Dear design team,

We equip dairies and juice plants, and we need our own air-operated diaphragm valve for one-inch hygienic lines. It will carry milk, cream and juice. We expect to sell 3,000 a year at a middle price.

It goes between ISO 2852 clamp ends: 50.5 mm across, gasket circle 43.5 mm, tube 25.4 mm outside and 22.2 mm bore. The valve may be up to 145 mm long from clamp face to clamp face, and rise up to 200 mm above the pipe's axis. The pipe carries the valve, so keep it under 3 kg.

Lines run at up to 8 bar. The valve must shut tight against that with the other side empty, and pass a 12 bar pressure test. Product arrives at 5 °C, and lines are cleaned in place and steamed at up to 105 °C. We need 4 m³/h for no more than 0.3 bar of loss. In a level pipe it must drain fully when mounted with its actuator 30 degrees above level.

Plant air is 5.5 to 7 bar, through 6 mm tube; air ports are G1/8. The valve must open fully on that air, on an empty line too, and shut by itself if the air fails. Operators must see from outside whether it is open, and whether product has got past the diaphragm. The outside is washed down daily with hot water and foam.

Count on 100 strokes a day. Fitters will renew the diaphragm once a year, with the pipework left in place.

Our manufacturing partner is a mid-sized fittings maker with general machining, fabrication and finishing. It buys in forgings, castings, pressings, rubber and plastic parts, springs and catalogue items.

Regards,
Purchasing and Engineering

The designer's answer:

**What the valve has to overcome**

Four cases set the forces. Shut, springs alone must hold the diaphragm down against 8 bar on one side. Closing, they must beat 8 bar on both sides of a cold line, even when 10% weak. Open, 5.5 bar of air must beat those springs and bend a cold sheet on an empty line. Under test, the joint must hold 12 bar. Closing asks the most of the springs, so I size them for that; it also leaves something in hand with 10 bar on one side.

**Decisions at the seat**

1. **A weir instead of a straight bore.** A straight-through diaphragm must travel the whole 22.2 mm bore. With the springs chosen below, that would leave the outer one only 56 − 22.2 = 34 mm, and its 7 coils of 5.6 mm wire are solid at 39 mm. A weir with its crest 9.5 mm above the pipe's axis needs only a 10 mm stroke.

2. **A dish 42 mm across and 7 mm deep.** The sheet turns from this dish into a dome 3 mm high. Measured across, the dish is 45 mm long and the dome about 42.6 mm, so the sheet is still slack at full lift. A 5 mm dish would have to become a 5 mm dome of the same length, with no slack left to protect the stud. The passage is about 164 mm² below the flange face plus 84 mm² under the dome, some 250 mm².

3. **PTFE in front, EPDM behind.** EPDM alone swells in cream; thick PTFE alone is stiff and creeps. So a 1.2 mm PTFE sheet meets the product, and a 4.5 mm EPDM cushion spreads the load behind it. Polyamide cloth inside the cushion carries the pressure across the unsupported ring. The bolts squeeze both sheets from 5.7 to 5.0 mm, and the same sheet seals seat and body joint.

4. **A compressor shaped like the seat.** Its 28 mm pad follows the dish. Two lugs, 7 mm wide and 42 mm from end to end, press the sheet along the whole weir and slide in bonnet slots, so the sheet can't twist. A stud pulls the sheet open when no line pressure helps. Its M8 end sits in the PTFE boss over 9.5 mm of thread; 220 N over π × 8 × 9.5 mm is 0.9 MPa on the bond.

**Decisions in the actuator**

5. **Two nested springs.** From Gd⁴/8D³n, with G = 81.5 GPa, the rates are 22.9 and 9.9 N/mm. Compressed by 40 and 46 mm, they give 1,373 N shut and 1,702 N open. Springs of 1,142 N would have only 8 N in hand on a cold line with 8 bar on both sides, and 10% weak ones would fall 106 N short. One spring of 50 mm outside diameter doing the same work needs about 6.5 mm wire and is solid at some 57 mm, where only 46 mm is free at full lift. The valve would grow by about 18 mm, most of the height in hand.

6. **A 75 mm piston.** At 5.5 bar, 0.55 × π/4 × (75² − 13.97²) = 2,346 N. A 63 mm piston gives 1,630 N and can't compress the springs. An 80 mm one gives 2,680 N, but widens the housing by another 5 mm and adds mass.

7. **The weir is the lower stop.** The piston's washer stays 2 mm clear of the cover, so the springs' force goes to the seat. With the body unbolted, the piston drops those 2 mm and rests on the cover; changing the diaphragm never frees the springs. The upper stop is a shoulder in the housing.

8. **The stem pushes by its shoulder and pulls by a pin.** The 2.5 mm spring pin has play in a 3 mm hole, so closing force bypasses it. Opening puts 220 N on two sections of the hollow pin, 3 mm² each, 37 MPa.

9. **A circlip closes the housing.** At 7 bar the air loads it with 0.7 × π/4 × (78² − 14²) = 3.2 kN, and the 12 bar test with the valve open adds 1.2 × π/4 × 35² = 1.2 kN. Together they make about 12 MPa on its groove. It is stainless, since wash water reaches it. A step on the cover, 63 mm across and 1.2 mm high, stands 0.5 mm inside its lugs. They must move in 1.5 mm to leave the groove, so pliers can't free the clip while the springs hold the cover on it.

10. **Leaks and position show outside.** A 3.5 mm hole through the bonnet opens below the actuator. A red rod on the stem rises 10 mm behind a clear cap and a steel guard with two windows.

**How each family is made at 3,000 a year**

- *Body and ferrules, 316:* the body is investment cast, since the curved waterway would be slow to mill. The cores must draw out of the ends and top. Ferrules are separate so that they can be turned all over, then butt-welded with equal bores.
- *Bonnet, compressor and housing, 304:* investment cast, with fits and threads machined. The housing's bore, cover seat and circlip groove are cut in one chucking.
- *Cover, stem, stud and guard, 304; piston, 6061-T6:* turned from bar. 
- *Diaphragm:* cut from a sintered PTFE slab, with the wetted face turned in one fine pass. Only the tapped hole is etched, for epoxy.
- *Cushion:* compression moulded round its formed cloth.
- *Indicator, acetal:* turned. *Sight cap, polycarbonate:* injection moulded.
- *Springs:* coiled with ground ends, then painted.
- *Bought:* bolts, washers, nuts, pin, circlip, PTFE-lined bush, guide tape, O-rings, 6 mm elbow and silencer.

**Building it round the springs**

1. Weld the ferrules to the body and polish it.
2. Press the bush into the bonnet; pin the compressor to the stem; fit seal and guide tape to the piston.
3. Fit the cover's O-rings, hang the circlip on the bonnet's neck, and screw bonnet and cover together on thread locker at 40 N m.
4. Push the stem up through both. Add washer, centre O-ring, piston, washer and nut.
5. Set the springs on the piston, press the housing down onto the cover, and seat the circlip before releasing the press. The springs then lift the housing 1.5 mm, and the cover's step locks the clip. It comes apart only under the press too; without the step, pliers could free the clip in the field, and the springs would throw the housing off.
6. Screw in the indicator from above.
7. Bond the stud into the diaphragm and cure it. Add the cushion, screw the diaphragm into the compressor by its rim, and turn it back until the holes line up.
8. Bolt on the body crosswise. Add cap seal, cap, guard, silencer and elbow.

**Verdicts against the brief**

- *Clamp ends, G1/8 ports, 6 mm tube:* met; the ends are 50.5 mm across, with a 43.5 mm gasket circle, on tube 25.4 mm outside and 22.2 mm inside.
- *145 mm long, 200 mm high, 3 kg:* met as drawn, with 127 mm, 179.5 mm and 2.75 kg.
- *Shutting when air fails:* to be tested. The springs need no air, but with 8 bar on both sides of a 5 °C line their 1,373 N face about 770 N of pressure, 54 N of friction and 310 N to bend the sheet. That leaves 239 N. Springs 10% weak give 1,236 N, only 102 N more than needed, so closing on a cold line must be tested, and so must the PTFE's creep under the springs' load.
- *Tight at 8 bar, other side empty:* to be tested. The pressure lifts with about 0.8 × π/4 × 35² / 2 = 385 N. At 5 °C I estimate 54 N of friction and 310 N to bend the sheet, which leaves 620 N on the crest. Over a flat about 45 × 3 mm that is 4.6 MPa. With 8 bar on both sides only 239 N is left, and 102 N with weak springs, so I rate shut-off with one side empty.
- *12 bar test:* to be tested. Pressure and springs 10% over put at most (1.2 × π/4 × 49² + 1.1 × 1,373) / 4 = 940 N on each bolt, besides the squeeze of the two sheets. The bolts stand only 7 mm from the flange's edge, and I estimate that its ears begin to yield at the holes near 22 bar.
- *Full opening at 5.5 bar:* to be tested on a cold line. The air gives 2,346 N. At 20 °C the valve needs 1,702 + 54 + 170 = 1,926 N. At 5 °C, with springs 10% over, it needs 1.1 × 1,702 + 54 + 220 = 2,146 N. That leaves 200 N, but the force to bend a cold sheet is my estimate.
- *4 m³/h at 0.3 bar:* to be tested. Through 250 mm² the speed is 4.4 m/s, a velocity head of 0.1 bar, so three heads may be lost. Pin play and the diaphragm's back turn can take 0.65 mm off the sheet's lift.
- *Draining at 30 degrees:* to be tested; I expect it to drain from 20 degrees up.
- *5 to 105 °C, and foam on cap and silencer:* to be tested.
- *A year at 100 strokes a day:* to be tested. The sheet bends hardest at the root of its boss, and this is the valve's least certain point.
- *Diaphragm changed in the line:* met, by four bolts.
- *Position visible:* met; 4 mm of red shows when shut and 14 mm when open.
- *Leak visible:* to be tested. Product behind a split sheet must first creep past the cushion and compressor to reach the hole.
- *Middle price:* not costed.

design.py (build123d, millimetres) builds the pieces and their assembly, and ends with product, the parts list, where each made piece names the folder of its shop programs. Its other words: bodies: what moves as one, the first standing still; joins: how the copies of a body hold; joints: a tree, each at 0 in the pose drawn; flexible: thin and springy; stops: copies that meet at the end of a range; springs: their two ends; order: each copy with the way it comes from, and how far; show: about six seconds of the product at work; stands: false if it is held, hung or bolted down; mounted: what a wall, door or bench holds; bends: pressed aside as the other moves; yearly: how many are made in a year; spec: the ratings, loads, sizes and flows of such a product.

FILE: design.py
"""Sanitary weir diaphragm valve DN25 with a spring-return piston actuator, drawn shut.

Heights named ..._Z run along the stem from the pipe's axis. The pipe lies along x and the air ports face -y.
"""
import math

from build123d import *


# Ferrule: ISO 2852 clamp end for 1 inch tube
FACE_TO_FACE, FERRULE_L = 127, 29.5
TUBE_D, BORE_D = 25.4, 22.2
CLAMP_D, CLAMP_RIM, CLAMP_TAPER, CLAMP_ROOT_R = 50.5, 2.85, 20, 2.4
GASKET_D, GASKET_R, GASKET_DEPTH = 43.5, 2, 1.6

# Body, and the outline that all four layers of the joint share
BODY_L, BODY_D = FACE_TO_FACE - 2 * FERRULE_L, 26.4
FLANGE_X, FLANGE_Y, FLANGE_BOW, FLANGE_R, FLANGE_T = 66, 68, 2.5, 7, 4
BOLT_X, BOLT_Y, BOLT_HOLE, BOLT_D, BOLT_L, WASHER_T = 46, 54, 9, 8, 22, 1.6
FACE_Z = 16.5
BOWL_R, BOWL_FLOOR_Z, BOWL_ARC, BOWL_BLEND = 27, -5, 40, 6
CHAMBER_R, THROAT_X, THROAT_W, THROAT_Z = 19, 11, 20, -4  # each port's funnel meets the bore at its throat
WEIR_TOP, WEIR_ARC, WEIR_CORNER_R, WEIR_EDGE_R = 5, 50, 4, 1.5
SEAT_R, SEAT_DEPTH, SEAT_EDGE_R, STROKE = 21, 7, 12, 10  # dished seat, so deep that the sheet is still slack at full lift
SEAT_ARC = (SEAT_R**2 + SEAT_DEPTH**2) / (2 * SEAT_DEPTH) - SEAT_EDGE_R
SEAT_ANGLE = math.asin(SEAT_R / (SEAT_ARC + SEAT_EDGE_R))
CREST_Z = FACE_Z - SEAT_DEPTH

# Diaphragm, cushion and stud
SHEET_T, CUSHION_T, CUSHION_SQUEEZE = 1.2, 4.5, 0.7
TAB_ROOT, TAB_TIP, TAB_L, TAB_TIP_R, TAB_ROOT_R, SHEET_INSET = 19, 15, 4.5, 1.5, 2.5, 0.1
BOSS_D, BOSS_TOP_Z, BOSS_ROOT_R, LAND_D, LAND_H = 13, 23, 2.4, 49, 0.15
LAND_Z, DISH_DEPTH = FACE_Z - LAND_H, SEAT_DEPTH - LAND_H  # the wetted face
DISH_ARC = (SEAT_R**2 + DISH_DEPTH**2) / (2 * DISH_DEPTH) - SEAT_EDGE_R
DISH_ANGLE = math.asin(SEAT_R / (DISH_ARC + SEAT_EDGE_R))
DISH_TURN_R, DISH_TURN_Z = DISH_ARC * math.sin(DISH_ANGLE), CREST_Z + DISH_ARC * (1 - math.cos(DISH_ANGLE))
ANCHOR_D, ANCHOR_PITCH, ANCHOR_Z, ANCHOR_DRILL, POINT_L = 8, 1.25, CREST_Z + 2, 6.8, 2  # the stud's M8 end
STUD_D, M5_PITCH, STUD_L, M5_RELIEF_D, STUD_RELIEF_W = 5, 0.8, 7, 3.9, 1.5
STUD_SLOT = (0.8, 1.6)  # width and depth, for a 0.8 x 4 screwdriver
PLY_D, PLY_T = 61, 0.5
PACK_T = SHEET_T + CUSHION_T - CUSHION_SQUEEZE
PLY_LEVEL, CUSHION_HOLE = SHEET_T + (CUSHION_T - PLY_T) / 2, BOSS_D + 0.2

# Compressor
PAD_D, PAD_TOP_Z, PAD_EDGE_R, LUG_SPAN, LUG_W = 28, 26, 1.5, 42, 7
HUB_D, HUB_TOP_Z, SOCKET_D, SOCKET_Z = 16, 40, 8, 30
PIN_D, PIN_L, PIN_Z, STEM_PIN_HOLE = 2.5, 14, 35.5, 3

# Bonnet
BONNET_Z, BONNET_FLANGE_T = FACE_Z + PACK_T, 4
CUP_D, CUP_TOP_Z, CUP_EDGE_R, CUP_ROOT_R = 50, 43, 3, 2.3
RIB_W, RIB_SPAN, LEAK_D, LEAK_Z = 13, 55, 3.5, 35.5
CUP_BORE, CUP_ROOF_Z, BACKING_H, SLOT_W, SLOT_SPAN = PAD_D + 1.5, 40, 3, LUG_W + 1, LUG_SPAN + 1.5
NECK_D, COLLAR_D, COLLAR_Z = 24, 27, 54
NECK_BORE, NECK_BORE_Z, STEM_HOLE = 17.5, 54.5, 15
SPIGOT_D, SPIGOT_PITCH, SPIGOT_TOP_Z, SPIGOT_RELIEF_D, RELIEF_W = 24, 1.5, 75, 21.7, 2.5
PILOT_BORE, PILOT_D, PILOT_Z = 22, 21.96, 70  # centres the bush in the cover
BUSH_D, BUSH_BORE, BUSH_L = 16, 14, 15

# Housing
RIM_D, MOUTH_Z, RIM_TOP_Z = 89, 55, 66
BARREL_D, BARREL_TOP_Z, DOME_D, DOME_Z, TOP_Z, TOP_R = 83, 119, 60, 123.5, 151, 6
PORT_PAD_W, AIR_PAD_H, VENT_PAD_H, AIR_Z, VENT_Z = 19, 46, 42.5, 74.5, 127.5
PORT_D, PORT_PITCH, PORT_THREAD_L = 9.73, 0.907, 6  # G1/8
MOUTH_D, MOUTH_CHAMFER = 78, 1
CYLINDER_D, SHOULDER_Z, ROOM_D, ROOF_Z = 75, 116, 53, 147.5
LEDGE_Z, ENTRY_D, ENTRY_TOP_Z, LEAD_IN_L, CLIP_LEAD_IN_D = 69.5, 76, 80, 1.5, 79.2
ROOF_BOSS_D, ROOF_BOSS_Z, ROOF_HOLE, WELL_RELIEF_D = 26, 133, 10, 20.3
CLIP_T, CLIP_GROOVE_D, CLIP_GROOVE_W = 2.5, 81, 2.65  # DIN 472 78 x 2.5
CLIP_B, CLIP_LUG, CLIP_HOLE, CLIP_GAP, CLIP_TURN = 6.6, 8.5, 3, 9, -110

# Cover
COVER_HUB_D, COVER_HUB_Z, COVER_Z, COVER_STEP_D, COVER_STEP = 33, 57, 60.5, 63, 1.2  # the step stands inside the circlip's lugs, so that pliers can't squeeze it
CLIP_Z = COVER_Z - CLIP_T
COVER_D, COVER_TOP_Z = MOUTH_D - 0.1, LEDGE_Z - COVER_STEP - 0.3  # end play, so that a press lifts the step clear of the circlip
GLAND_D, GLAND_TOP_Z, GLAND_BORE, GLAND_FLATS, GLAND_FLATS_Z, COVER_CHAMFER = 33, 81.5, 14.3, 30, 73.5, 0.2
COVER_RELIEF_D, COVER_RELIEF_Z, COVER_WELL_Z = 24.4, 69, 75.5

# O-rings (bore, cord) and their grooves (floor diameter, lower wall, width)
COVER_RING, COVER_GROOVE = (73, 2.5), (74, 63.5, 3.15)
STEM_RING, STEM_GROOVE = (14, 2.5), (18.2, 76.9, 3.15)
PISTON_RING, PISTON_GROOVE = (68, 3.5), (69, 88.5, 4.15)
CENTRE_RING, CENTRE_GROOVE = (7.5, 1.5), (7.6, 87, 2)
CAP_RING, CAP_RING_GAP = (15, 2), 1.6

# Stem, piston and springs
STEM_D, STEM_FOOT_Z, STEM_TOP_Z, STEM_FLATS, STEM_FLATS_Z = 13.97, 31, 112, 8, 105.5  # 14 f7 for the bush
STEM_SHOULDER_Z, PISTON_WASHER_T = GLAND_TOP_Z + 2, 2  # 2 mm of travel in hand, so that the weir takes all of the springs' force
STEM_THREAD_D, STEM_PITCH, STEM_THREAD_Z, STEM_SEAT_D, STEM_FOOT_D, STEM_DRILL_Z = 10, 1.5, 90, 9.96, 7.9, 96
PISTON_D, PISTON_Z, PISTON_TOP_Z, SKIRT_BORE = CYLINDER_D - 0.6, STEM_SHOULDER_Z + PISTON_WASHER_T, SHOULDER_Z - STROKE, 52
BAND_GROOVE, BAND_PLAY, BAND_GAP = (72, 98, 6.2), 0.06, 2  # groove for a guide tape 6 x 1.5
OUTER_SEAT_Z, INNER_SEAT_Z, INNER_SEAT_D = 91.5, 90.5, 37
OUTER_SPRING = {"wire": 5.6, "outer": 50, "active_coils": 5, "free_length": 96, "fitted_length": ROOF_Z - OUTER_SEAT_Z, "hand": "right"}
INNER_SPRING = {"wire": 4, "outer": 36, "active_coils": 8, "free_length": 103, "fitted_length": ROOF_Z - INNER_SEAT_Z, "hand": "left"}

# Position indicator
GUARD_D, GUARD_TOP_Z, POST_W, WINDOW_Z, WINDOW_TOP_Z = 19, 179.5, 10, 157, 175
GUARD_BORE, GUARD_ROOF_Z, GUARD_COLLAR_D, GUARD_COLLAR_H = 14, 176.5, 22, 3
GUARD_THREAD_D, GUARD_PITCH, GUARD_FOOT_Z, GUARD_RELIEF_D, FINE_RELIEF_W = 20, 1, 139, 18.4, 2  # nine turns hold twice what the hollow neck does
CAP_D, CAP_WALL, CAP_TOP_Z, CAP_DRAFT = 13.6, 1.3, 175.5, 0.6
CAP_FLANGE_D, CAP_Z = 18.6, GUARD_FOOT_Z - 2
WELL_Z = CAP_Z - CAP_RING_GAP
INDICATOR_D, INDICATOR_TOP_Z, INDICATOR_THREAD_D, INDICATOR_THREAD_L = 8, 161, 5, 12
INDICATOR_SLOT = (1.2, 2)  # width and depth, for a 1.2 x 6.5 screwdriver

# Air fittings
ELBOW_HEX, ELBOW_HEX_H, ELBOW_D, ELBOW_BEND_D, ELBOW_H, ELBOW_TURN = 12, 3.5, 13, 10, 19.5, 63
ELBOW_SOCKET, ELBOW_REACH, AIR_TUBE_D, AIR_BORE = 5.5, 16, 6, 4.2
SILENCER_HEX, SILENCER_HEX_H, SILENCER_H, FILTER_D, FILTER_T = 12, 3.5, 5, 9.5, 2

UP = (Align.CENTER, Align.CENTER, Align.MIN)
CUT = Mode.SUBTRACT


def disc(d, z0, z1, mode=Mode.ADD):
    with Locations((0, 0, z0)):
        Cylinder(d / 2, z1 - z0, align=UP, mode=mode)


def lead_in(d0, d1, z, mode=Mode.ADD):
    """A taper that an O-ring rides over unhurt."""
    with Locations((0, 0, z)):
        Cone(d0 / 2, d1 / 2, LEAD_IN_L, align=UP, mode=mode)


def ring(outer, inner, z0, z1):
    with BuildPart(mode=Mode.PRIVATE) as band:
        disc(outer, z0, z1)
        disc(inner, z0, z1, CUT)
    return band.part


def flats(across, z0, z1):
    """Two spanner flats."""
    with Locations((0, 0, z0)), GridLocations(2 * across, 0, 2, 1):
        Box(across, 2 * across, z1 - z0, align=UP, mode=CUT)


def driver_slot(size, d, top):
    """A screwdriver slot across the top end of a round."""
    width, depth = size
    with Locations((0, 0, top - depth)):
        Box(width, 2 * d, depth, align=UP, mode=CUT)


def rims(builder, *places):
    """The round edges about z at the given (diameter, height) places."""
    circles = builder.edges().filter_by(GeomType.CIRCLE)
    return [e for e in circles for d, z in places if abs(e.radius - d / 2) < 0.01 and (e.arc_center - (0, 0, z)).length < 0.01]


def seams(faces, others):
    """The edges in which two sets of faces meet."""
    edges = set(others.edges())
    return [edge for edge in faces.edges() if edge in edges]


def inside_corners(builder):
    """The sharp hollow edges, which a casting has rounded."""
    solid, normals = builder.part.solid(), {}
    for face in solid.faces():
        for edge in face.edges():
            normals.setdefault(edge, []).append(face.normal_at(edge @ 0.5))
    return [edge for edge, n in normals.items() if n[0].dot(n[-1]) < 0.95 and solid.is_inside(edge @ 0.5 + (n[0] - n[-1]) * 0.05)]


def flange_outline(tab=False, holes=True):
    inset = SHEET_INSET if tab else 0
    middle, y = FLANGE_X / 2 - inset, FLANGE_Y / 2 - inset
    x = middle - FLANGE_BOW
    with BuildSketch(mode=Mode.PRIVATE) as outline:
        with BuildLine():
            ThreePointArc((x, -y), (middle, 0), (x, y))
            Line((x, y), (-x, y))
            ThreePointArc((-x, y), (-middle, 0), (-x, -y))
            Line((-x, -y), (x, -y))
        make_face()
        fillet(outline.vertices(), FLANGE_R)
        if tab:  # the two soft sheets
            Polygon((-TAB_ROOT / 2, -y), (-TAB_TIP / 2, -y - TAB_L), (TAB_TIP / 2, -y - TAB_L), (TAB_ROOT / 2, -y), align=None)
            fillet(outline.vertices().group_by(Axis.Y)[0], TAB_TIP_R)
            fillet(outline.vertices().group_by(Axis.Y)[2].sort_by_distance((0, -y))[:2], TAB_ROOT_R)
        if holes:
            with GridLocations(BOLT_X, BOLT_Y, 2, 2):
                Circle(BOLT_HOLE / 2, mode=CUT)
    return outline.sketch


def above_seat(t):
    """All that lies more than t above the body's face and its dished seat."""
    turn = ((SEAT_ARC - t) * math.sin(SEAT_ANGLE), CREST_Z + SEAT_ARC - (SEAT_ARC - t) * math.cos(SEAT_ANGLE))
    with BuildPart(mode=Mode.PRIVATE) as room:
        with BuildSketch(Plane.XZ):
            with BuildLine():
                RadiusArc((0, CREST_Z + t), turn, t - SEAT_ARC)
                RadiusArc(turn, (SEAT_R, FACE_Z + t), SEAT_EDGE_R + t)
                Polyline((SEAT_R, FACE_Z + t), (FLANGE_Y, FACE_Z + t), (FLANGE_Y, MOUTH_Z), (0, MOUTH_Z), (0, CREST_Z + t))
            make_face()
        revolve()
    return room.part


def bowl():
    """A bowl that rises from its floor to the underside of the flange, and runs on straight."""
    lip = (BOWL_R, FACE_Z - FLANGE_T)
    with BuildPart(mode=Mode.PRIVATE) as shape:
        with BuildSketch(Plane.XZ):
            with BuildLine():
                RadiusArc((0, BOWL_FLOOR_Z), lip, -BOWL_ARC)
                Polyline(lip, (BOWL_R, MOUTH_Z), (0, MOUTH_Z), (0, BOWL_FLOOR_Z))
            make_face()
        revolve()
    return shape.part.rotate(Axis.Z, 45)


def waterway():
    """The way from one port up the weir's ramp. Its sides run tangent out of the bore, so it drains with the stem 20 degrees or more above level."""
    with BuildPart(mode=Mode.PRIVATE) as room:
        with BuildSketch(Plane.XY.offset(THROAT_Z)), Locations((THROAT_X, 0)):
            Ellipse(CHAMBER_R - THROAT_X, THROAT_W / 2)
        with BuildSketch(Plane.XY.offset(FACE_Z + 1)):
            Circle(CHAMBER_R)
        loft(ruled=True)
        Cylinder(BORE_D / 2, FACE_TO_FACE, rotation=(0, 90, 0))
        with Locations((WEIR_TOP / 2 + WEIR_ARC, 0, FACE_Z + 1)):
            Cylinder(WEIR_ARC, FLANGE_Y, rotation=(90, 0, 0), mode=Mode.INTERSECT)
        ramp = room.faces().filter_by(GeomType.CYLINDER).sort_by(Axis.X)[0]
        fillet(ramp.edges().filter_by(lambda edge: edge.center().Z < FACE_Z), WEIR_CORNER_R)
    return room.part


def body_shell(length=BODY_L, top=FACE_Z):
    """The outside of the body: tube, blended bowl and flange."""
    with BuildPart(mode=Mode.PRIVATE) as shell:
        Cylinder(BODY_D / 2, FACE_TO_FACE, rotation=(0, 90, 0))
        add(bowl())
        fillet(shell.edges().filter_by(GeomType.BSPLINE), BOWL_BLEND)
        with Locations((0, 0, top)):
            Box(length, FLANGE_Y, 2 * BODY_D, align=(Align.CENTER, Align.CENTER, Align.MAX), mode=Mode.INTERSECT)
        with BuildSketch(Plane.XY.offset(FACE_Z - FLANGE_T)):
            add(flange_outline(holes=False))
        extrude(amount=top - FACE_Z + FLANGE_T)
        with BuildSketch(Plane.XZ):  # cove under the flange
            with BuildLine():
                cove = RadiusArc((BOWL_R - 1.2, FACE_Z - FLANGE_T - 1.6), (BOWL_R + 1.8, FACE_Z - FLANGE_T), 3.5)
                Polyline(cove @ 1, (CHAMBER_R, FACE_Z - 1), cove @ 0)
            make_face()
        revolve()
    return shell.part


def dish(shape):
    """The faces of a piece that follow the dished seat."""
    curved = shape.faces().filter_by(lambda face: face.geom_type in (GeomType.SPHERE, GeomType.TORUS))
    return curved.filter_by(lambda face: all(v.Z > CREST_Z - 1 and math.hypot(v.X, v.Y) < SEAT_R + 0.1 for v in face.vertices()))


def body_casting(length=BODY_L):
    with BuildPart(mode=Mode.PRIVATE) as body:
        add(body_shell(length))
        with PolarLocations(0, 2):
            add(waterway(), mode=CUT)
        add(above_seat(0), mode=CUT)
        seat = dish(body)
        fillet(seams(seat, body.faces().filter_by(GeomType.PLANE, reverse=True) - seat), WEIR_EDGE_R)
    return body.part


def make_body():
    with BuildPart() as body:
        add(body_casting())
        with GridLocations(BOLT_X, BOLT_Y, 2, 2):
            Hole(BOLT_HOLE / 2)
    return body.part


def make_ferrule():
    """The clamp face lies on z = 0, the weld end points down."""
    root = -CLAMP_RIM - (CLAMP_D - TUBE_D) / 2 * math.tan(math.radians(CLAMP_TAPER))
    with BuildPart() as ferrule:
        with BuildSketch(Plane.XZ) as section:
            Polygon((BORE_D / 2, 0), (BORE_D / 2, -FERRULE_L), (TUBE_D / 2, -FERRULE_L), (TUBE_D / 2, root), (CLAMP_D / 2, -CLAMP_RIM), (CLAMP_D / 2, 0), align=None)
            fillet(section.vertices().sort_by_distance((TUBE_D / 2, root))[0], CLAMP_ROOT_R)
            with Locations((GASKET_D / 2, GASKET_R - GASKET_DEPTH)):
                Circle(GASKET_R, mode=CUT)
        revolve()
        chamfer(rims(ferrule, (CLAMP_D, 0)), 0.3)
    return ferrule.part


def make_stud():
    """Its point backs the diaphragm over the weir, and its shoulder sets the compressor's height."""
    with BuildPart() as stud:
        disc(ANCHOR_DRILL - 0.1, ANCHOR_Z, ANCHOR_Z + POINT_L)
        disc(ANCHOR_D, ANCHOR_Z + POINT_L, BOSS_TOP_Z)
        disc(M5_RELIEF_D, BOSS_TOP_Z, BOSS_TOP_Z + STUD_RELIEF_W)
        disc(STUD_D, BOSS_TOP_Z + STUD_RELIEF_W, BOSS_TOP_Z + STUD_L)
        chamfer(rims(stud, (STUD_D, BOSS_TOP_Z + STUD_L)), 0.5)
        driver_slot(STUD_SLOT, STUD_D, BOSS_TOP_Z + STUD_L)
    return stud.part


def behind_diaphragm(boss_d):
    """All that lies above the diaphragm's back and round its boss."""
    with BuildPart(mode=Mode.PRIVATE) as room:
        add(above_seat(SHEET_T))
        Hole(boss_d / 2)
        fillet(room.edges().sort_by(Axis.Z)[0], BOSS_ROOT_R)
    return room.part


def make_diaphragm():
    """The raised land is drawn free; the bolts press it on the body's face. The dish runs tangent into it, so it lies on the weir from end to end."""
    with BuildPart() as diaphragm:
        with BuildSketch(Plane.XZ):
            with BuildLine():
                hollow = RadiusArc((0, CREST_Z), (DISH_TURN_R, DISH_TURN_Z), -DISH_ARC)
                edge = RadiusArc(hollow @ 1, (SEAT_R, LAND_Z), SEAT_EDGE_R)
                Polyline(edge @ 1, (LAND_D / 2, LAND_Z), (LAND_D / 2 + LAND_H, FACE_Z), (FLANGE_Y, FACE_Z), (FLANGE_Y, MOUTH_Z), (0, MOUTH_Z), hollow @ 0)
            make_face()
        revolve()
        extrude(flange_outline(tab=True), BOSS_TOP_Z, mode=Mode.INTERSECT)
        add(behind_diaphragm(BOSS_D), mode=CUT)
        disc(ANCHOR_DRILL, ANCHOR_Z, BOSS_TOP_Z, CUT)
        disc(ANCHOR_D, ANCHOR_Z + POINT_L, BOSS_TOP_Z, CUT)
    return diaphragm.part


def cushion_shell():
    with BuildPart(mode=Mode.PRIVATE) as shell:
        extrude(flange_outline(tab=True), MOUTH_Z)
        add(behind_diaphragm(CUSHION_HOLE), mode=Mode.INTERSECT)
        add(above_seat(SHEET_T + CUSHION_T), mode=CUT)
    return shell.part


def make_ply():
    """Woven cloth in the middle of the cushion, which carries the line's pressure."""
    with BuildPart() as ply:
        disc(PLY_D, 0, MOUTH_Z)
        add(behind_diaphragm(CUSHION_HOLE), mode=Mode.INTERSECT)
        add(above_seat(PLY_LEVEL), mode=Mode.INTERSECT)
        add(above_seat(PLY_LEVEL + PLY_T), mode=CUT)
    return ply.part


def make_cushion():
    """Drawn at its free thickness; bonnet and compressor squeeze it."""
    with BuildPart() as cushion:
        add(cushion_shell())
        add(make_ply(), mode=CUT)
    return cushion.part


def compressor_shell(top=HUB_TOP_Z):
    """Pad, guide lugs and hub, with room for the diaphragm's boss."""
    with BuildPart(mode=Mode.PRIVATE) as shell:
        with BuildSketch() as plan:
            Circle(PAD_D / 2)
            RectangleRounded(LUG_W, LUG_SPAN, 2)
            fillet(plan.vertices().filter_by(lambda v: abs(v.Y) < PAD_D / 2 and abs(v.X) < LUG_W), 2)
        extrude(amount=PAD_TOP_Z)
        add(above_seat(PACK_T), mode=Mode.INTERSECT)
        fillet(seams(dish(shell), shell.faces() - dish(shell)), PAD_EDGE_R)
        fillet(shell.faces().sort_by(Axis.Z)[-1].edges(), 1)
        disc(HUB_D, PAD_TOP_Z, top)
        fillet(rims(shell, (HUB_D, PAD_TOP_Z)), 2)
        disc(BOSS_D + 1.5, 0, BOSS_TOP_Z, CUT)
        fillet(rims(shell, (BOSS_D + 1.5, BOSS_TOP_Z)), 0.6)
    return shell.part


def make_compressor():
    with BuildPart() as compressor:
        add(compressor_shell())
        disc(STUD_D, 0, SOCKET_Z, CUT)
        disc(SOCKET_D, SOCKET_Z, HUB_TOP_Z, CUT)
        chamfer(rims(compressor, (SOCKET_D, HUB_TOP_Z)), 0.3)
        with Locations(Plane.XZ.shift_origin((0, 0, PIN_Z))):
            Hole(PIN_D / 2)
    return compressor.part

def bonnet_shell():
    """The bonnet's guide ribs, cup, neck and flange."""
    with BuildPart(mode=Mode.PRIVATE) as shell:
        with BuildSketch(Plane.XY.offset(BONNET_Z)):
            RectangleRounded(RIB_W, RIB_SPAN, 1.5)
        extrude(amount=CUP_TOP_Z - BONNET_Z)
        fillet(shell.faces().sort_by(Axis.Z)[-1].edges(), 1)
        with BuildSketch(Plane.XZ) as section:
            Polygon((0, BONNET_Z), (CUP_D / 2, BONNET_Z), (CUP_D / 2, CUP_TOP_Z), (NECK_D / 2, CUP_TOP_Z + 1), (NECK_D / 2, COLLAR_Z - 1),
                    (COLLAR_D / 2, COLLAR_Z), (COLLAR_D / 2, COVER_HUB_Z), (0, COVER_HUB_Z), align=None)
            fillet(section.vertices().filter_by(lambda v: CUP_TOP_Z <= v.Y <= CUP_TOP_Z + 1), CUP_EDGE_R)
        revolve()
        fillet(inside_corners(shell), 0.8)
        with BuildSketch(Plane.XY.offset(BONNET_Z)):
            add(flange_outline(holes=False))
        extrude(amount=BONNET_FLANGE_T)
        fillet(inside_corners(shell), CUP_ROOT_R)
    return shell.part


def bonnet_room():
    """Room for the compressor, with the slots for its lugs. The cone backs the cushion when the valve is open."""
    with BuildPart(mode=Mode.PRIVATE) as room:
        with BuildSketch() as plan:
            Circle(CUP_BORE / 2)
            Rectangle(SLOT_W, SLOT_SPAN)
            fillet(plan.vertices().filter_by(lambda v: abs(v.X) < SLOT_W), 2)
        extrude(amount=CUP_ROOF_Z)
        fillet(room.faces().sort_by(Axis.Z)[-1].edges(), 0.8)
        with Locations((0, 0, BONNET_Z)):
            Cone(SEAT_R, CUP_BORE / 2 - 0.5, BACKING_H, align=UP)
        disc(2 * SEAT_R, 0, BONNET_Z)
        fillet(seams(room.faces().filter_by(GeomType.CONE), room.faces().filter_by(lambda face: face.bounding_box().max.Z > LEAK_Z)), 1)
        disc(NECK_BORE, 0, NECK_BORE_Z)
        fillet(rims(room, (NECK_BORE, NECK_BORE_Z), (NECK_BORE, CUP_ROOF_Z)), 0.8)
    return room.part


def make_bonnet():
    with BuildPart() as bonnet:
        add(bonnet_shell())
        with GridLocations(BOLT_X, BOLT_Y, 2, 2):
            Hole(BOLT_HOLE / 2)
        disc(SPIGOT_RELIEF_D, COVER_HUB_Z, COVER_HUB_Z + RELIEF_W)
        disc(SPIGOT_D, COVER_HUB_Z + RELIEF_W, PILOT_Z)
        disc(PILOT_D, PILOT_Z, SPIGOT_TOP_Z)
        chamfer(rims(bonnet, (SPIGOT_D, PILOT_Z)), 0.9)
        add(bonnet_room(), mode=CUT)
        Hole(STEM_HOLE / 2)
        disc(BUSH_D, SPIGOT_TOP_Z - BUSH_L, SPIGOT_TOP_Z, CUT)
        chamfer(rims(bonnet, (BUSH_D, SPIGOT_TOP_Z), (PILOT_D, SPIGOT_TOP_Z)), 0.5)
        with Locations(Plane.XZ.shift_origin((0, 0, LEAK_Z))):
            Hole(LEAK_D / 2)  # leak hole
    return bonnet.part


def make_cover():
    with BuildPart() as cover:
        disc(COVER_HUB_D, COVER_HUB_Z, COVER_Z)
        disc(COVER_STEP_D, COVER_Z - COVER_STEP, COVER_Z)
        disc(COVER_D, COVER_Z, COVER_TOP_Z)
        disc(GLAND_D, COVER_TOP_Z, GLAND_TOP_Z)
        chamfer(rims(cover, (COVER_HUB_D, COVER_HUB_Z), (GLAND_D, GLAND_TOP_Z)), 0.5)
        chamfer(rims(cover, (COVER_D, COVER_TOP_Z)), COVER_CHAMFER)
        flats(GLAND_FLATS, GLAND_FLATS_Z, GLAND_TOP_Z)
        floor, z, width = COVER_GROOVE
        add(ring(MOUTH_D, floor, z, z + width), mode=CUT)
        disc(SPIGOT_D, COVER_HUB_Z, COVER_RELIEF_Z, CUT)
        disc(COVER_RELIEF_D, COVER_RELIEF_Z, COVER_RELIEF_Z + RELIEF_W, CUT)
        disc(PILOT_BORE, COVER_RELIEF_Z, COVER_WELL_Z, CUT)
        disc(GLAND_BORE, COVER_WELL_Z, GLAND_TOP_Z, CUT)
        floor, z, width = STEM_GROOVE
        disc(floor, z, z + width, CUT)
    return cover.part


def port_pad(height, port_z):
    with BuildPart(mode=Mode.PRIVATE) as pad:
        with BuildSketch(Plane.XZ):
            with Locations((0, port_z)):
                Circle(PORT_PAD_W / 2)
                Rectangle(PORT_PAD_W, port_z - MOUTH_Z, align=(Align.CENTER, Align.MAX))
        extrude(amount=height)
        fillet(pad.faces().sort_by(Axis.Y)[0].edges(), 0.8)
    return pad.part


def housing_shell():
    """The outside of the housing."""
    with BuildPart(mode=Mode.PRIVATE) as shell:
        with BuildSketch(Plane.XZ) as section:
            Polygon((0, MOUTH_Z), (RIM_D / 2, MOUTH_Z), (RIM_D / 2, RIM_TOP_Z), (BARREL_D / 2, RIM_TOP_Z + 1.5), (BARREL_D / 2, BARREL_TOP_Z),
                    (DOME_D / 2, DOME_Z), (DOME_D / 2, TOP_Z), (0, TOP_Z), align=None)
            fillet(section.vertices().sort_by_distance((DOME_D / 2, TOP_Z))[0], TOP_R)
            fillet(section.vertices().filter_by(lambda v: v.X > 0 and v.Y <= DOME_Z), 1.5)
        revolve()
        add(port_pad(VENT_PAD_H, VENT_Z))
        add(port_pad(AIR_PAD_H, AIR_Z))
        fillet(inside_corners(shell), 0.8)
    return shell.part


def spring_room():
    with BuildPart(mode=Mode.PRIVATE) as room:
        disc(ROOM_D, MOUTH_Z, ROOF_Z)
        disc(ROOF_BOSS_D, ROOF_BOSS_Z, ROOF_Z, CUT)  # centres the inner spring
        fillet(rims(room, (ROOM_D, ROOF_Z)), 1.5)
        fillet(rims(room, (ROOF_BOSS_D, ROOF_Z)), 0.5)
    return room.part


def make_housing():
    with BuildPart() as housing:
        add(housing_shell())
        add(spring_room(), mode=CUT)
        disc(CYLINDER_D, MOUTH_Z, SHOULDER_Z, CUT)
        disc(ENTRY_D, MOUTH_Z, ENTRY_TOP_Z, CUT)  # the piston seal goes in clear of the air port's edge
        lead_in(ENTRY_D, CYLINDER_D, ENTRY_TOP_Z, CUT)
        disc(MOUTH_D, MOUTH_Z, LEDGE_Z, CUT)
        chamfer(rims(housing, (MOUTH_D, MOUTH_Z)), MOUTH_CHAMFER)
        disc(CLIP_GROOVE_D, CLIP_Z, CLIP_Z + CLIP_GROOVE_W, CUT)
        lead_in(CLIP_LEAD_IN_D, MOUTH_D, CLIP_Z + CLIP_GROOVE_W, CUT)
        disc(ROOF_HOLE, ROOF_BOSS_Z, TOP_Z, CUT)
        disc(GUARD_THREAD_D - GUARD_PITCH, WELL_Z, CAP_Z, CUT)
        disc(GUARD_THREAD_D, CAP_Z, TOP_Z, CUT)
        disc(WELL_RELIEF_D, CAP_Z, CAP_Z + FINE_RELIEF_W, CUT)
        with BuildSketch(Plane.XZ.offset(ROOM_D / 2 - 2)):
            with Locations((0, AIR_Z), (0, VENT_Z)):
                Circle(PORT_D / 2)
        extrude(amount=AIR_PAD_H, mode=CUT)
    return housing.part


def make_stem():
    with BuildPart() as stem:
        disc(STEM_FOOT_D, STEM_FOOT_Z, HUB_TOP_Z)
        disc(STEM_D, HUB_TOP_Z, STEM_SHOULDER_Z - LEAD_IN_L)
        lead_in(STEM_D, STEM_D - 0.8, STEM_SHOULDER_Z - LEAD_IN_L)
        disc(STEM_SEAT_D, STEM_SHOULDER_Z, STEM_THREAD_Z)
        disc(STEM_THREAD_D, STEM_THREAD_Z, STEM_TOP_Z)
        chamfer(rims(stem, (STEM_THREAD_D, STEM_TOP_Z)), 1)
        chamfer(rims(stem, (STEM_FOOT_D, STEM_FOOT_Z), (STEM_D, HUB_TOP_Z)), 0.5)
        flats(STEM_FLATS, STEM_FLATS_Z, STEM_TOP_Z)
        floor, z, width = CENTRE_GROOVE
        add(ring(STEM_D, floor, z, z + width), mode=CUT)
        disc(INDICATOR_THREAD_D, STEM_DRILL_Z, STEM_TOP_Z, CUT)
        with Locations(Plane.XZ.shift_origin((0, 0, PIN_Z))):
            Hole(STEM_PIN_HOLE / 2)  # the shoulder pushes the compressor; the pin has play, and only pulls
    return stem.part


def make_piston():
    with BuildPart() as piston:
        disc(PISTON_D, PISTON_Z, PISTON_TOP_Z)
        chamfer(piston.edges().filter_by(GeomType.CIRCLE), 0.5)
        for floor, z, width in (PISTON_GROOVE, BAND_GROOVE):
            add(ring(CYLINDER_D, floor, z, z + width), mode=CUT)
        disc(SKIRT_BORE, OUTER_SEAT_Z, PISTON_TOP_Z, CUT)
        disc(INNER_SEAT_D, INNER_SEAT_Z, OUTER_SEAT_Z, CUT)
        Hole(STEM_THREAD_D / 2)
        chamfer(rims(piston, (STEM_THREAD_D, PISTON_Z)), 0.6)
    return piston.part


def make_outer_spring():
    return ring(OUTER_SPRING["outer"], OUTER_SPRING["outer"] - 2 * OUTER_SPRING["wire"], 0, OUTER_SPRING["fitted_length"])


def make_inner_spring():
    return ring(INNER_SPRING["outer"], INNER_SPRING["outer"] - 2 * INNER_SPRING["wire"], 0, INNER_SPRING["fitted_length"])


def make_indicator():
    with BuildPart() as indicator:
        disc(INDICATOR_D, STEM_TOP_Z, INDICATOR_TOP_Z)
        disc(M5_RELIEF_D, STEM_TOP_Z - FINE_RELIEF_W, STEM_TOP_Z)
        disc(INDICATOR_THREAD_D, STEM_TOP_Z - INDICATOR_THREAD_L, STEM_TOP_Z - FINE_RELIEF_W)
        chamfer(rims(indicator, (INDICATOR_D, INDICATOR_TOP_Z), (INDICATOR_THREAD_D, STEM_TOP_Z - INDICATOR_THREAD_L)), 0.5)
        driver_slot(INDICATOR_SLOT, INDICATOR_D, INDICATOR_TOP_Z)
    return indicator.part


def make_sight_cap():
    with BuildPart() as cap:
        with BuildSketch(Plane.XY.offset(CAP_Z)):
            Circle(CAP_D / 2)
        extrude(amount=CAP_TOP_Z - CAP_Z, taper=CAP_DRAFT)
        fillet(cap.edges().sort_by(Axis.Z)[-1], 2)
        offset(amount=-CAP_WALL, openings=cap.faces().sort_by(Axis.Z)[0])
        add(ring(CAP_FLANGE_D, CAP_D - CAP_WALL, CAP_Z, GUARD_FOOT_Z))
    return cap.part


def make_guard():
    with BuildPart() as guard:
        disc(GUARD_THREAD_D, GUARD_FOOT_Z, TOP_Z - FINE_RELIEF_W)
        disc(GUARD_RELIEF_D, TOP_Z - FINE_RELIEF_W, TOP_Z)
        disc(GUARD_COLLAR_D, TOP_Z, TOP_Z + GUARD_COLLAR_H)
        disc(GUARD_D, TOP_Z + GUARD_COLLAR_H, GUARD_TOP_Z)
        chamfer(rims(guard, (GUARD_THREAD_D, GUARD_FOOT_Z), (GUARD_D, GUARD_TOP_Z)), 0.6)
        disc(GUARD_BORE, GUARD_FOOT_Z, GUARD_ROOF_Z, CUT)
        with Locations((0, 0, WINDOW_Z)), GridLocations(POST_W + GUARD_D, 0, 2, 1):
            Box(GUARD_D, GUARD_D, WINDOW_TOP_Z - WINDOW_Z, align=UP, mode=CUT)
    return guard.part


# Bought parts, to their standards' sizes


def hexagon(across_flats, height):
    with BuildPart(mode=Mode.PRIVATE) as prism:
        Cylinder(across_flats * 0.58, height, align=UP)
        chamfer(prism.edges().filter_by(GeomType.CIRCLE), across_flats * 0.06)
        with BuildSketch():
            RegularPolygon(across_flats / 2, 6, major_radius=False)
        extrude(amount=height, mode=Mode.INTERSECT)
    return prism.part


def make_bolt():
    with BuildPart() as bolt:
        add(hexagon(13, 5.3))
        disc(BOLT_D, -BOLT_L, 0)
        chamfer(rims(bolt, (BOLT_D, -BOLT_L)), 0.6)
    return bolt.part


def make_dome_nut():
    with BuildPart() as nut:
        add(hexagon(13, 6.4))
        disc(12.3, 6.4, 15.8)
        fillet(rims(nut, (12.3, 15.8)), 6)
        disc(BOLT_D, 0, 9.6, CUT)
    return nut.part


def make_piston_nut():
    with BuildPart() as nut:
        add(hexagon(16, 8.4))
        disc(15, 8.4, 11.4)
        fillet(rims(nut, (15, 11.4)), 1.1)
        Hole(STEM_THREAD_D / 2)
    return nut.part


def make_o_ring(bore, cord):
    return Torus((bore + cord) / 2, cord / 2)


def make_guide_band():
    floor, _, width = BAND_GROOVE
    with BuildPart() as band:
        add(ring(CYLINDER_D - BAND_PLAY, floor, 0.1 - width / 2, width / 2 - 0.1))
        Box(CYLINDER_D, BAND_GAP, 2 * width, rotation=(45, 0, 0), align=(Align.MIN, Align.CENTER, Align.CENTER), mode=CUT)
    return band.part


def make_pin():
    with BuildPart() as pin:
        Cylinder(PIN_D / 2, PIN_L)
        chamfer(pin.edges().filter_by(GeomType.CIRCLE), 0.3)
        Hole(PIN_D / 2 - 0.5)
        Box(0.3, PIN_D, PIN_L, align=(Align.CENTER, Align.MAX, Align.CENTER), mode=CUT)
    return pin.part


def make_circlip():
    outer = CLIP_GROOVE_D / 2
    reach, across = outer - CLIP_LUG + CLIP_HOLE, CLIP_GAP / 2 + CLIP_HOLE
    turn = math.asin(across / reach)
    with BuildPart() as clip:
        with BuildSketch() as flat:
            Circle(outer + CLIP_B)
            with Locations((0, -0.2 * CLIP_B)):
                Circle(outer - 0.8 * CLIP_B, mode=CUT)
            with Locations(Rot(0, 0, math.degrees(turn)) * Pos(-CLIP_GAP / 4, -outer)):
                Rectangle(2 * CLIP_HOLE + CLIP_GAP / 2, 2 * CLIP_LUG)
            mirror(about=Plane.YZ)
            Circle(outer, mode=Mode.INTERSECT)
            Rectangle(CLIP_GAP, 2 * outer, align=(Align.CENTER, Align.MAX), mode=CUT)
            fillet(flat.vertices(), 0.2 * CLIP_B)
            with Locations(*[(side * across, -reach * math.cos(turn)) for side in (-1, 1)]):
                Circle(CLIP_HOLE / 2, mode=CUT)
        extrude(amount=CLIP_T)
    return clip.part


def make_elbow_stud():
    with BuildPart() as stud:
        add(hexagon(ELBOW_HEX, ELBOW_HEX_H))
        disc(PORT_D, -PORT_THREAD_L, 0)
        disc(AIR_TUBE_D + 1, ELBOW_HEX_H, ELBOW_HEX_H + 6)
        Hole(AIR_BORE / 2)
    return stud.part


def elbow_bend(d):
    """Two legs that meet in a ball."""
    with BuildPart(mode=Mode.PRIVATE) as bend:
        disc(d, ELBOW_HEX_H + 1, ELBOW_H)
        with Locations(Plane.YZ.shift_origin((0, 0, ELBOW_H))):
            disc(d - 0.1, 0, ELBOW_REACH - 1)
            Sphere(d / 2 + 0.1)
    return bend.part


def make_elbow_body():
    outlet = Plane.YZ.shift_origin((0, 0, ELBOW_H))
    with BuildPart() as body:
        disc(ELBOW_D, ELBOW_HEX_H, ELBOW_H - ELBOW_SOCKET - 1.5)
        with Locations(outlet):
            disc(ELBOW_D, ELBOW_SOCKET, ELBOW_REACH)
        chamfer(body.edges().filter_by(GeomType.CIRCLE), 0.5)
        add(elbow_bend(ELBOW_BEND_D))
        with Locations(Plane.XZ.shift_origin((8.2, 0, ELBOW_H - 8.2))):
            Cylinder(3.3, 9)  # mounting eye
            Hole(1.6)
        add(elbow_bend(AIR_BORE), mode=CUT)
        disc(AIR_TUBE_D + 1, 0, ELBOW_HEX_H + 6, CUT)
        with Locations(outlet):
            disc(AIR_TUBE_D + 3, ELBOW_SOCKET + 2, ELBOW_REACH, CUT)
    return body.part


def make_elbow_sleeve():
    with BuildPart() as sleeve:
        disc(AIR_TUBE_D + 3, ELBOW_SOCKET + 4, ELBOW_REACH)
        disc(ELBOW_D - 1.5, ELBOW_REACH, ELBOW_REACH + 1.2)
        Hole(AIR_TUBE_D / 2 + 0.8)
    return sleeve.part


def make_elbow_collar():
    with BuildPart() as collar:
        disc(ELBOW_D - 0.5, ELBOW_REACH + 1.8, ELBOW_REACH + 4)
        fillet(collar.edges().filter_by(GeomType.CIRCLE), 0.5)
        disc(AIR_TUBE_D + 1.5, ELBOW_SOCKET + 3, ELBOW_REACH + 3)
        disc(AIR_TUBE_D + 2.6, ELBOW_SOCKET + 3, ELBOW_SOCKET + 4)  # barb behind the sleeve
        Hole(AIR_TUBE_D / 2)
    return collar.part


def make_silencer():
    with BuildPart() as silencer:
        add(hexagon(SILENCER_HEX, SILENCER_HEX_H))
        disc(SILENCER_HEX - 0.2, SILENCER_HEX_H - 1, SILENCER_H)
        fillet(rims(silencer, (SILENCER_HEX - 0.2, SILENCER_H)), 0.8)
        disc(PORT_D, -PORT_THREAD_L, 0)
        Hole(AIR_BORE / 2)
        disc(FILTER_D, SILENCER_H - FILTER_T, SILENCER_H, CUT)
    return silencer.part


def make_silencer_filter():
    with BuildPart() as sinter:
        disc(FILTER_D, SILENCER_H - FILTER_T, SILENCER_H)
    return sinter.part


AXIS_H = RIM_D / 2
VALVE = Location((0, 0, AXIS_H), (-90, 0, 0))


def level(z):
    return VALVE * Pos(0, 0, z)


def in_groove(groove):
    return level(groove[1] + groove[2] / 2)


def on_axis(z):
    return [0, z, AXIS_H]

if __name__ == "__main__":
    ferrule, bolt, washer, dome_nut = make_ferrule(), make_bolt(), ring(16, 8.4, 0, WASHER_T), make_dome_nut()
    piston_washer = ring(20, 10.5, 0, PISTON_WASHER_T)
    corners = GridLocations(BOLT_X, BOLT_Y, 2, 2).locations
    nut_z = BONNET_Z + BONNET_FLANGE_T
    air_port = Location((0, AIR_Z, AXIS_H + AIR_PAD_H), (0, 0, ELBOW_TURN))
    air_inlet = air_port * Location((0, 0, ELBOW_H), (0, 90, 0))
    vent_port = Location((0, VENT_Z, AXIS_H + VENT_PAD_H), (0, 0, 8))
    assembly = Compound(children=[
        VALVE * make_body(),  # Body-1
        *[VALVE * Rot(0, side * 90, 0) * Pos(0, 0, FACE_TO_FACE / 2) * ferrule for side in (-1, 1)],  # Ferrule
        VALVE * make_diaphragm(),  # Diaphragm-1
        VALVE * make_stud(),  # Stud-1
        VALVE * make_cushion(),  # Cushion-1
        VALVE * make_ply(),  # Ply-1
        VALVE * make_compressor(),  # Compressor-1
        level(PIN_Z) * Rot(90, 0, 0) * make_pin(),  # Coupling pin-1
        VALVE * make_bonnet(),  # Bonnet-1
        *[level(FACE_Z - FLANGE_T) * corner * Rot(180, 0, 0) * bolt for corner in corners],  # Bolt
        *[level(nut_z) * corner * washer for corner in corners],  # Washer
        *[level(nut_z + WASHER_T) * corner * Rot(0, 0, 15) * dome_nut for corner in corners],  # Dome nut
        VALVE * make_cover(),  # Cover-1
        level(SPIGOT_TOP_Z - BUSH_L) * ring(BUSH_D, BUSH_BORE, 0, BUSH_L),  # Guide bush-1
        in_groove(STEM_GROOVE) * make_o_ring(*STEM_RING),  # Stem seal-1
        in_groove(COVER_GROOVE) * make_o_ring(*COVER_RING),  # Cover seal-1
        level(CLIP_Z) * Rot(0, 0, CLIP_TURN) * make_circlip(),  # Circlip-1
        VALVE * make_housing(),  # Housing-1
        VALVE * make_stem(),  # Stem-1
        in_groove(CENTRE_GROOVE) * make_o_ring(*CENTRE_RING),  # Centre seal-1
        VALVE * make_piston(),  # Piston-1
        in_groove(PISTON_GROOVE) * make_o_ring(*PISTON_RING),  # Piston seal-1
        in_groove(BAND_GROOVE) * make_guide_band(),  # Guide band-1
        *[level(z) * piston_washer for z in (STEM_SHOULDER_Z, INNER_SEAT_Z)],  # Piston washer
        level(INNER_SEAT_Z + PISTON_WASHER_T) * make_piston_nut(),  # Piston nut-1
        level(OUTER_SEAT_Z) * make_outer_spring(),  # Outer spring-1
        level(INNER_SEAT_Z) * make_inner_spring(),  # Inner spring-1
        VALVE * make_indicator(),  # Indicator-1
        level(WELL_Z + CAP_RING_GAP / 2) * make_o_ring(*CAP_RING),  # Cap seal-1
        VALVE * make_sight_cap(),  # Sight cap-1
        VALVE * make_guard(),  # Guard-1
        air_port * make_elbow_stud(),  # Elbow stud-1
        air_port * make_elbow_body(),  # Elbow body-1
        air_inlet * make_elbow_sleeve(),  # Elbow sleeve-1
        air_inlet * make_elbow_collar(),  # Elbow collar-1
        vent_port * make_silencer(),  # Silencer-1
        vent_port * make_silencer_filter(),  # Silencer filter-1
    ])


def thread(male, d, pitch, z0, z1):
    return {"male": male, "d": d, "pitch": pitch, "from": [0, 0, z0], "to": [0, 0, z1]}


def port(height, z):
    return {"male": False, "d": PORT_D, "pitch": PORT_PITCH, "from": [0, -height, z], "to": [0, 8 - height, z]}


def made(folder, material, finish, *threads):
    return {"folder": folder, "material": material, "finish": finish, "threads": list(threads)}


def o_ring(size):
    return {"bought": "ORING {}x{}".format(*size), "material": "rubber NBR", "finish": "black rubber"}


def put(way, travel, *copies):
    return {"put": list(copies), "from": way, "travel": travel}


def four(name):
    return [f"{name}-{n}" for n in range(1, 5)]


S316, S304, POLISHED = "stainless steel 316", "stainless steel 304", "polished stainless steel"
ELBOW = "one-touch air elbow with mounting eye, G1/8 to 6 mm tube, 10 bar"
SILENCER = "flat sintered bronze silencer G1/8"
PORT_THREAD = [thread(True, PORT_D, PORT_PITCH, 0, -PORT_THREAD_L)]
# The springs shut the valve against 10 bar on one side of the weir.
THRUST = 0.55 * math.pi / 4 * (CYLINDER_D**2 - STEM_D**2)  # newtons at 5.5 bar
TOP, BELOW, PORTS = [0, 1, 0], [0, -1, 0], [0, 0, 1]

product = {
    "name": "Sanitary pneumatic diaphragm valve DN25",
    "yearly": 3000,
    "pieces": {
        "Body": made("body", S316, POLISHED),
        "Ferrule": made("ferrule", S316, POLISHED),
        "Diaphragm": {**made("diaphragm", "PTFE", "white plastic", thread(False, ANCHOR_D, ANCHOR_PITCH, ANCHOR_Z + POINT_L, BOSS_TOP_Z)), "flexible": True},
        "Stud": made("stud", S304, "stainless steel", thread(True, ANCHOR_D, ANCHOR_PITCH, ANCHOR_Z + POINT_L, BOSS_TOP_Z),
                     thread(True, STUD_D, M5_PITCH, BOSS_TOP_Z + STUD_RELIEF_W, BOSS_TOP_Z + STUD_L)),
        "Cushion": made("cushion", "rubber EPDM", "black rubber"),
        "Ply": made("ply", "fabric", "white fabric"),
        "Compressor": made("compressor", S304, "stainless steel", thread(False, STUD_D, M5_PITCH, BOSS_TOP_Z, SOCKET_Z)),
        "Bonnet": made("bonnet", S304, POLISHED, thread(True, SPIGOT_D, SPIGOT_PITCH, COVER_HUB_Z + RELIEF_W, PILOT_Z)),
        "Cover": made("cover", S304, "stainless steel", thread(False, SPIGOT_D, SPIGOT_PITCH, COVER_HUB_Z, COVER_RELIEF_Z)),
        "Housing": made("housing", S304, "blasted stainless steel", thread(False, GUARD_THREAD_D, GUARD_PITCH, CAP_Z + FINE_RELIEF_W, TOP_Z), port(AIR_PAD_H, AIR_Z), port(VENT_PAD_H, VENT_Z)),
        "Stem": made("stem", S304, "stainless steel", thread(True, STEM_THREAD_D, STEM_PITCH, STEM_THREAD_Z, STEM_TOP_Z),
                     thread(False, INDICATOR_THREAD_D, M5_PITCH, STEM_TOP_Z - INDICATOR_THREAD_L - 1, STEM_TOP_Z)),
        "Piston": made("piston", "aluminium 6061-T6", "aluminium"),
        "Outer spring": made("outer_spring", "spring steel", "green paint"),
        "Inner spring": made("inner_spring", "spring steel", "green paint"),
        "Indicator": made("indicator", "acetal (POM)", "red plastic", thread(True, INDICATOR_THREAD_D, M5_PITCH, STEM_TOP_Z - INDICATOR_THREAD_L, STEM_TOP_Z - FINE_RELIEF_W)),
        "Sight cap": made("sight_cap", "PC", "clear"),
        "Guard": made("guard", S304, "blasted stainless steel", thread(True, GUARD_THREAD_D, GUARD_PITCH, GUARD_FOOT_Z, TOP_Z - FINE_RELIEF_W)),
        "Bolt": {"bought": "ISO4017 M8x22", "material": S304, "finish": POLISHED},
        "Washer": {"bought": "ISO7089 M8", "material": S304, "finish": POLISHED},
        "Dome nut": {"bought": "DIN1587 M8", "material": S304, "finish": POLISHED},
        "Piston washer": {"bought": "ISO7089 M10", "material": S304, "finish": "stainless steel"},
        "Piston nut": {"bought": "ISO7040 M10", "material": S304, "finish": "stainless steel"},
        "Coupling pin": {"bought": "slotted spring pin ISO 8752 2.5 x 14, stainless", "material": "stainless spring steel 301", "finish": "stainless steel", "grams": 0.33, "flexible": True},
        "Guide bush": {"bought": "wrapped composite bush 14 x 16 x 15, bronze-backed", "material": "bronze strip with PTFE lining", "finish": "bronze", "grams": 5.8},
        "Guide band": {"bought": "piston guide tape 6 x 1.5, cut for a 75 bore", "material": "carbon-filled PTFE", "finish": "dark grey plastic", "grams": 4.2, "flexible": True},
        "Circlip": {"bought": "bore circlip DIN 472 78 x 2.5, groove 81 x 2.65", "material": "stainless spring steel 1.4122", "finish": "black oxide", "grams": 23, "flexible": True},
        "Stem seal": o_ring(STEM_RING),
        "Cover seal": o_ring(COVER_RING),
        "Centre seal": o_ring(CENTRE_RING),
        "Piston seal": o_ring(PISTON_RING),
        "Cap seal": o_ring(CAP_RING),
        "Elbow stud": {"bought": ELBOW, "material": "brass", "finish": "brass", "grams": 8, "threads": PORT_THREAD},
        "Elbow body": {"bought": ELBOW, "material": "pbt", "finish": "black plastic", "grams": 5},
        "Elbow sleeve": {"bought": ELBOW, "material": "brass", "finish": "nickel", "grams": 1.5},
        "Elbow collar": {"bought": ELBOW, "material": "pom", "finish": "#3f7fee plastic", "grams": 0.4},
        "Silencer": {"bought": SILENCER, "material": "brass", "finish": "brass", "grams": 5, "threads": PORT_THREAD},
        "Silencer filter": {"bought": SILENCER, "material": "sintered bronze", "finish": "bronze", "grams": 0.8},
    },
    "bodies": {
        "frame": ["Body-1"],
        "spindle": ["Stem-1", "Piston-1", "Piston seal-1", "Guide band-1", "Centre seal-1", "Piston washer-1", "Piston washer-2", "Piston nut-1", "Indicator-1",
                    "Coupling pin-1", "Compressor-1", "Stud-1"],
    },
    "joins": [
        ["Ferrule-1", "Body-1", "weld"],  # TIG butt welds under argon, ground flush in the bore
        ["Ferrule-2", "Body-1", "weld"],
        ["Cushion-1", "Ply-1", "overmould"],
        ["Guide bush-1", "Bonnet-1", "press"],
        ["Bonnet-1", "Cover-1", "glue"],  # thread locker, so that turning the housing to aim its ports can't undo the spigot
        ["Elbow sleeve-1", "Elbow body-1", "press"],
        ["Coupling pin-1", "Compressor-1", "press"],
    ],
    # Both sheets stay in the frame, clamped by their rims. The stud pulls their middle from a dish into a dome, and the compressor presses it back.
    "joints": [{"name": "lift", "type": "slide", "on": "frame", "moves": "spindle", "at": on_axis(CREST_Z), "axis": TOP, "range": [0, STROKE]}],
    "bends": [["Cushion-1", "Compressor-1"]],
    "stops": [
        {"joint": "lift", "at": 0, "between": ["Compressor-1", "Diaphragm-1"]},
        {"joint": "lift", "at": STROKE, "between": ["Piston-1", "Housing-1"]},
    ],
    "springs": [
        {"copy": "Outer spring-1", "from": ["spindle", on_axis(OUTER_SEAT_Z)], "to": ["frame", on_axis(ROOF_Z)]},
        {"copy": "Inner spring-1", "from": ["spindle", on_axis(INNER_SEAT_Z)], "to": ["frame", on_axis(ROOF_Z)]},
    ],
    "order": [
        {"group": "welded body", "steps": [{"put": ["Body-1"]}, put([-1, 0, 0], 20, "Ferrule-1"), put([1, 0, 0], 20, "Ferrule-2")]},
        {"group": "bonnet", "steps": [{"put": ["Bonnet-1"]}, put(TOP, 20, "Guide bush-1")]},
        {"group": "stem", "steps": [{"put": ["Stem-1"]}, put(BELOW, 15, "Compressor-1"), put(PORTS, 30, "Coupling pin-1")]},
        {"group": "piston", "steps": [{"put": ["Piston-1"]}, put(BELOW, 15, "Piston seal-1"), put(TOP, 15, "Guide band-1")]},
        {"group": "cushion", "steps": [{"put": ["Ply-1"]}, put(TOP, 15, "Cushion-1")]},  # it comes out of its mould with the ply in it
        {"group": "diaphragm", "steps": [{"put": ["Diaphragm-1"]}, put(TOP, 15, "Stud-1"), put(TOP, 20, "@cushion")]},  # the stud is driven home by its slot on 150 C epoxy, and cured before the cushion goes on
        {"put": ["Cover-1"]},
        put(TOP, 30, "Stem seal-1", "Cover seal-1"),
        put(BELOW, 10, "Circlip-1"),  # it hangs loose on the bonnet's neck until the housing is on
        put(BELOW, 25, "@bonnet"),  # tightened to 40 N m against the flats of the cover's gland
        put(BELOW, 100, "@stem"),
        put(TOP, 35, "Piston washer-1"),
        put(TOP, 30, "Centre seal-1"),
        put(TOP, 30, "@piston"),
        put(TOP, 30, "Piston washer-2"),
        put(TOP, 30, "Piston nut-1"),  # on anti-seize paste, tightened to 8 N m against the stem's flats
        put(TOP, 30, "Outer spring-1", "Inner spring-1"),
        put(TOP, 100, "Housing-1"),  # a press holds it down on the springs while bent pliers seat the circlip; it comes off under the press too
        put(TOP, 55, "Indicator-1"),  # driven by its slot, on thread locker for plastics
        put(BELOW, 25, "@diaphragm"),  # screwed home by its rim, then turned back until the holes line up
        put(BELOW, 30, "@welded body"),
        put(BELOW, 30, *four("Bolt")),
        # The nuts are tightened crosswise until the two sheets are 5 mm thick together.
        *[{"put": [f"{name}-{n}"], "path": [[0, 9, 0], [0, 0, -20 * side]]} for name in ("Washer", "Dome nut") for n, side in enumerate((-1, 1, -1, 1), 1)],
        put(TOP, 30, "Cap seal-1"),
        put(TOP, 30, "Sight cap-1"),
        put(TOP, 40, "Guard-1"),
        put(PORTS, 15, "Silencer-1", "Silencer filter-1"),
        put(PORTS, 15, "Elbow stud-1", "Elbow body-1", "Elbow sleeve-1", "Elbow collar-1"),  # on thread sealant
    ],
    "show": [{"move": {"lift": STROKE}, "seconds": 1.5}, {"move": {"lift": 0}, "seconds": 1.5}] * 2,
    "stands": False,
    "mounted": ["Ferrule-1", "Ferrule-2"],
    "spec": {
        "loads": [{"in": "Body-1", "bar": 16}, {"in": "Housing-1", "bar": 7}],
        "size": [FACE_TO_FACE, None, None],
        "grams": 2750,
        "mates": [["Housing-1", "G1/8"]],
        "work": [{"drive": "lift", "by": "fluid", "out": "lift", "travel": STROKE, "rated": round(THRUST)}],
        "flows": [
            {"of": "water", "bar": 10, "in": [2 - FACE_TO_FACE / 2, 0, AXIS_H], "out": [FACE_TO_FACE / 2 - 2, 0, AXIS_H], "open": {"lift": STROKE}, "shut": {"lift": 0}, "bore": 18},
            {"of": "air", "bar": 7, "in": [0, AIR_Z, AXIS_H + AIR_PAD_H + 10], "out": [0, AIR_Z, AXIS_H + 20], "open": {"lift": 0}, "bore": 3},
        ],
    },
}
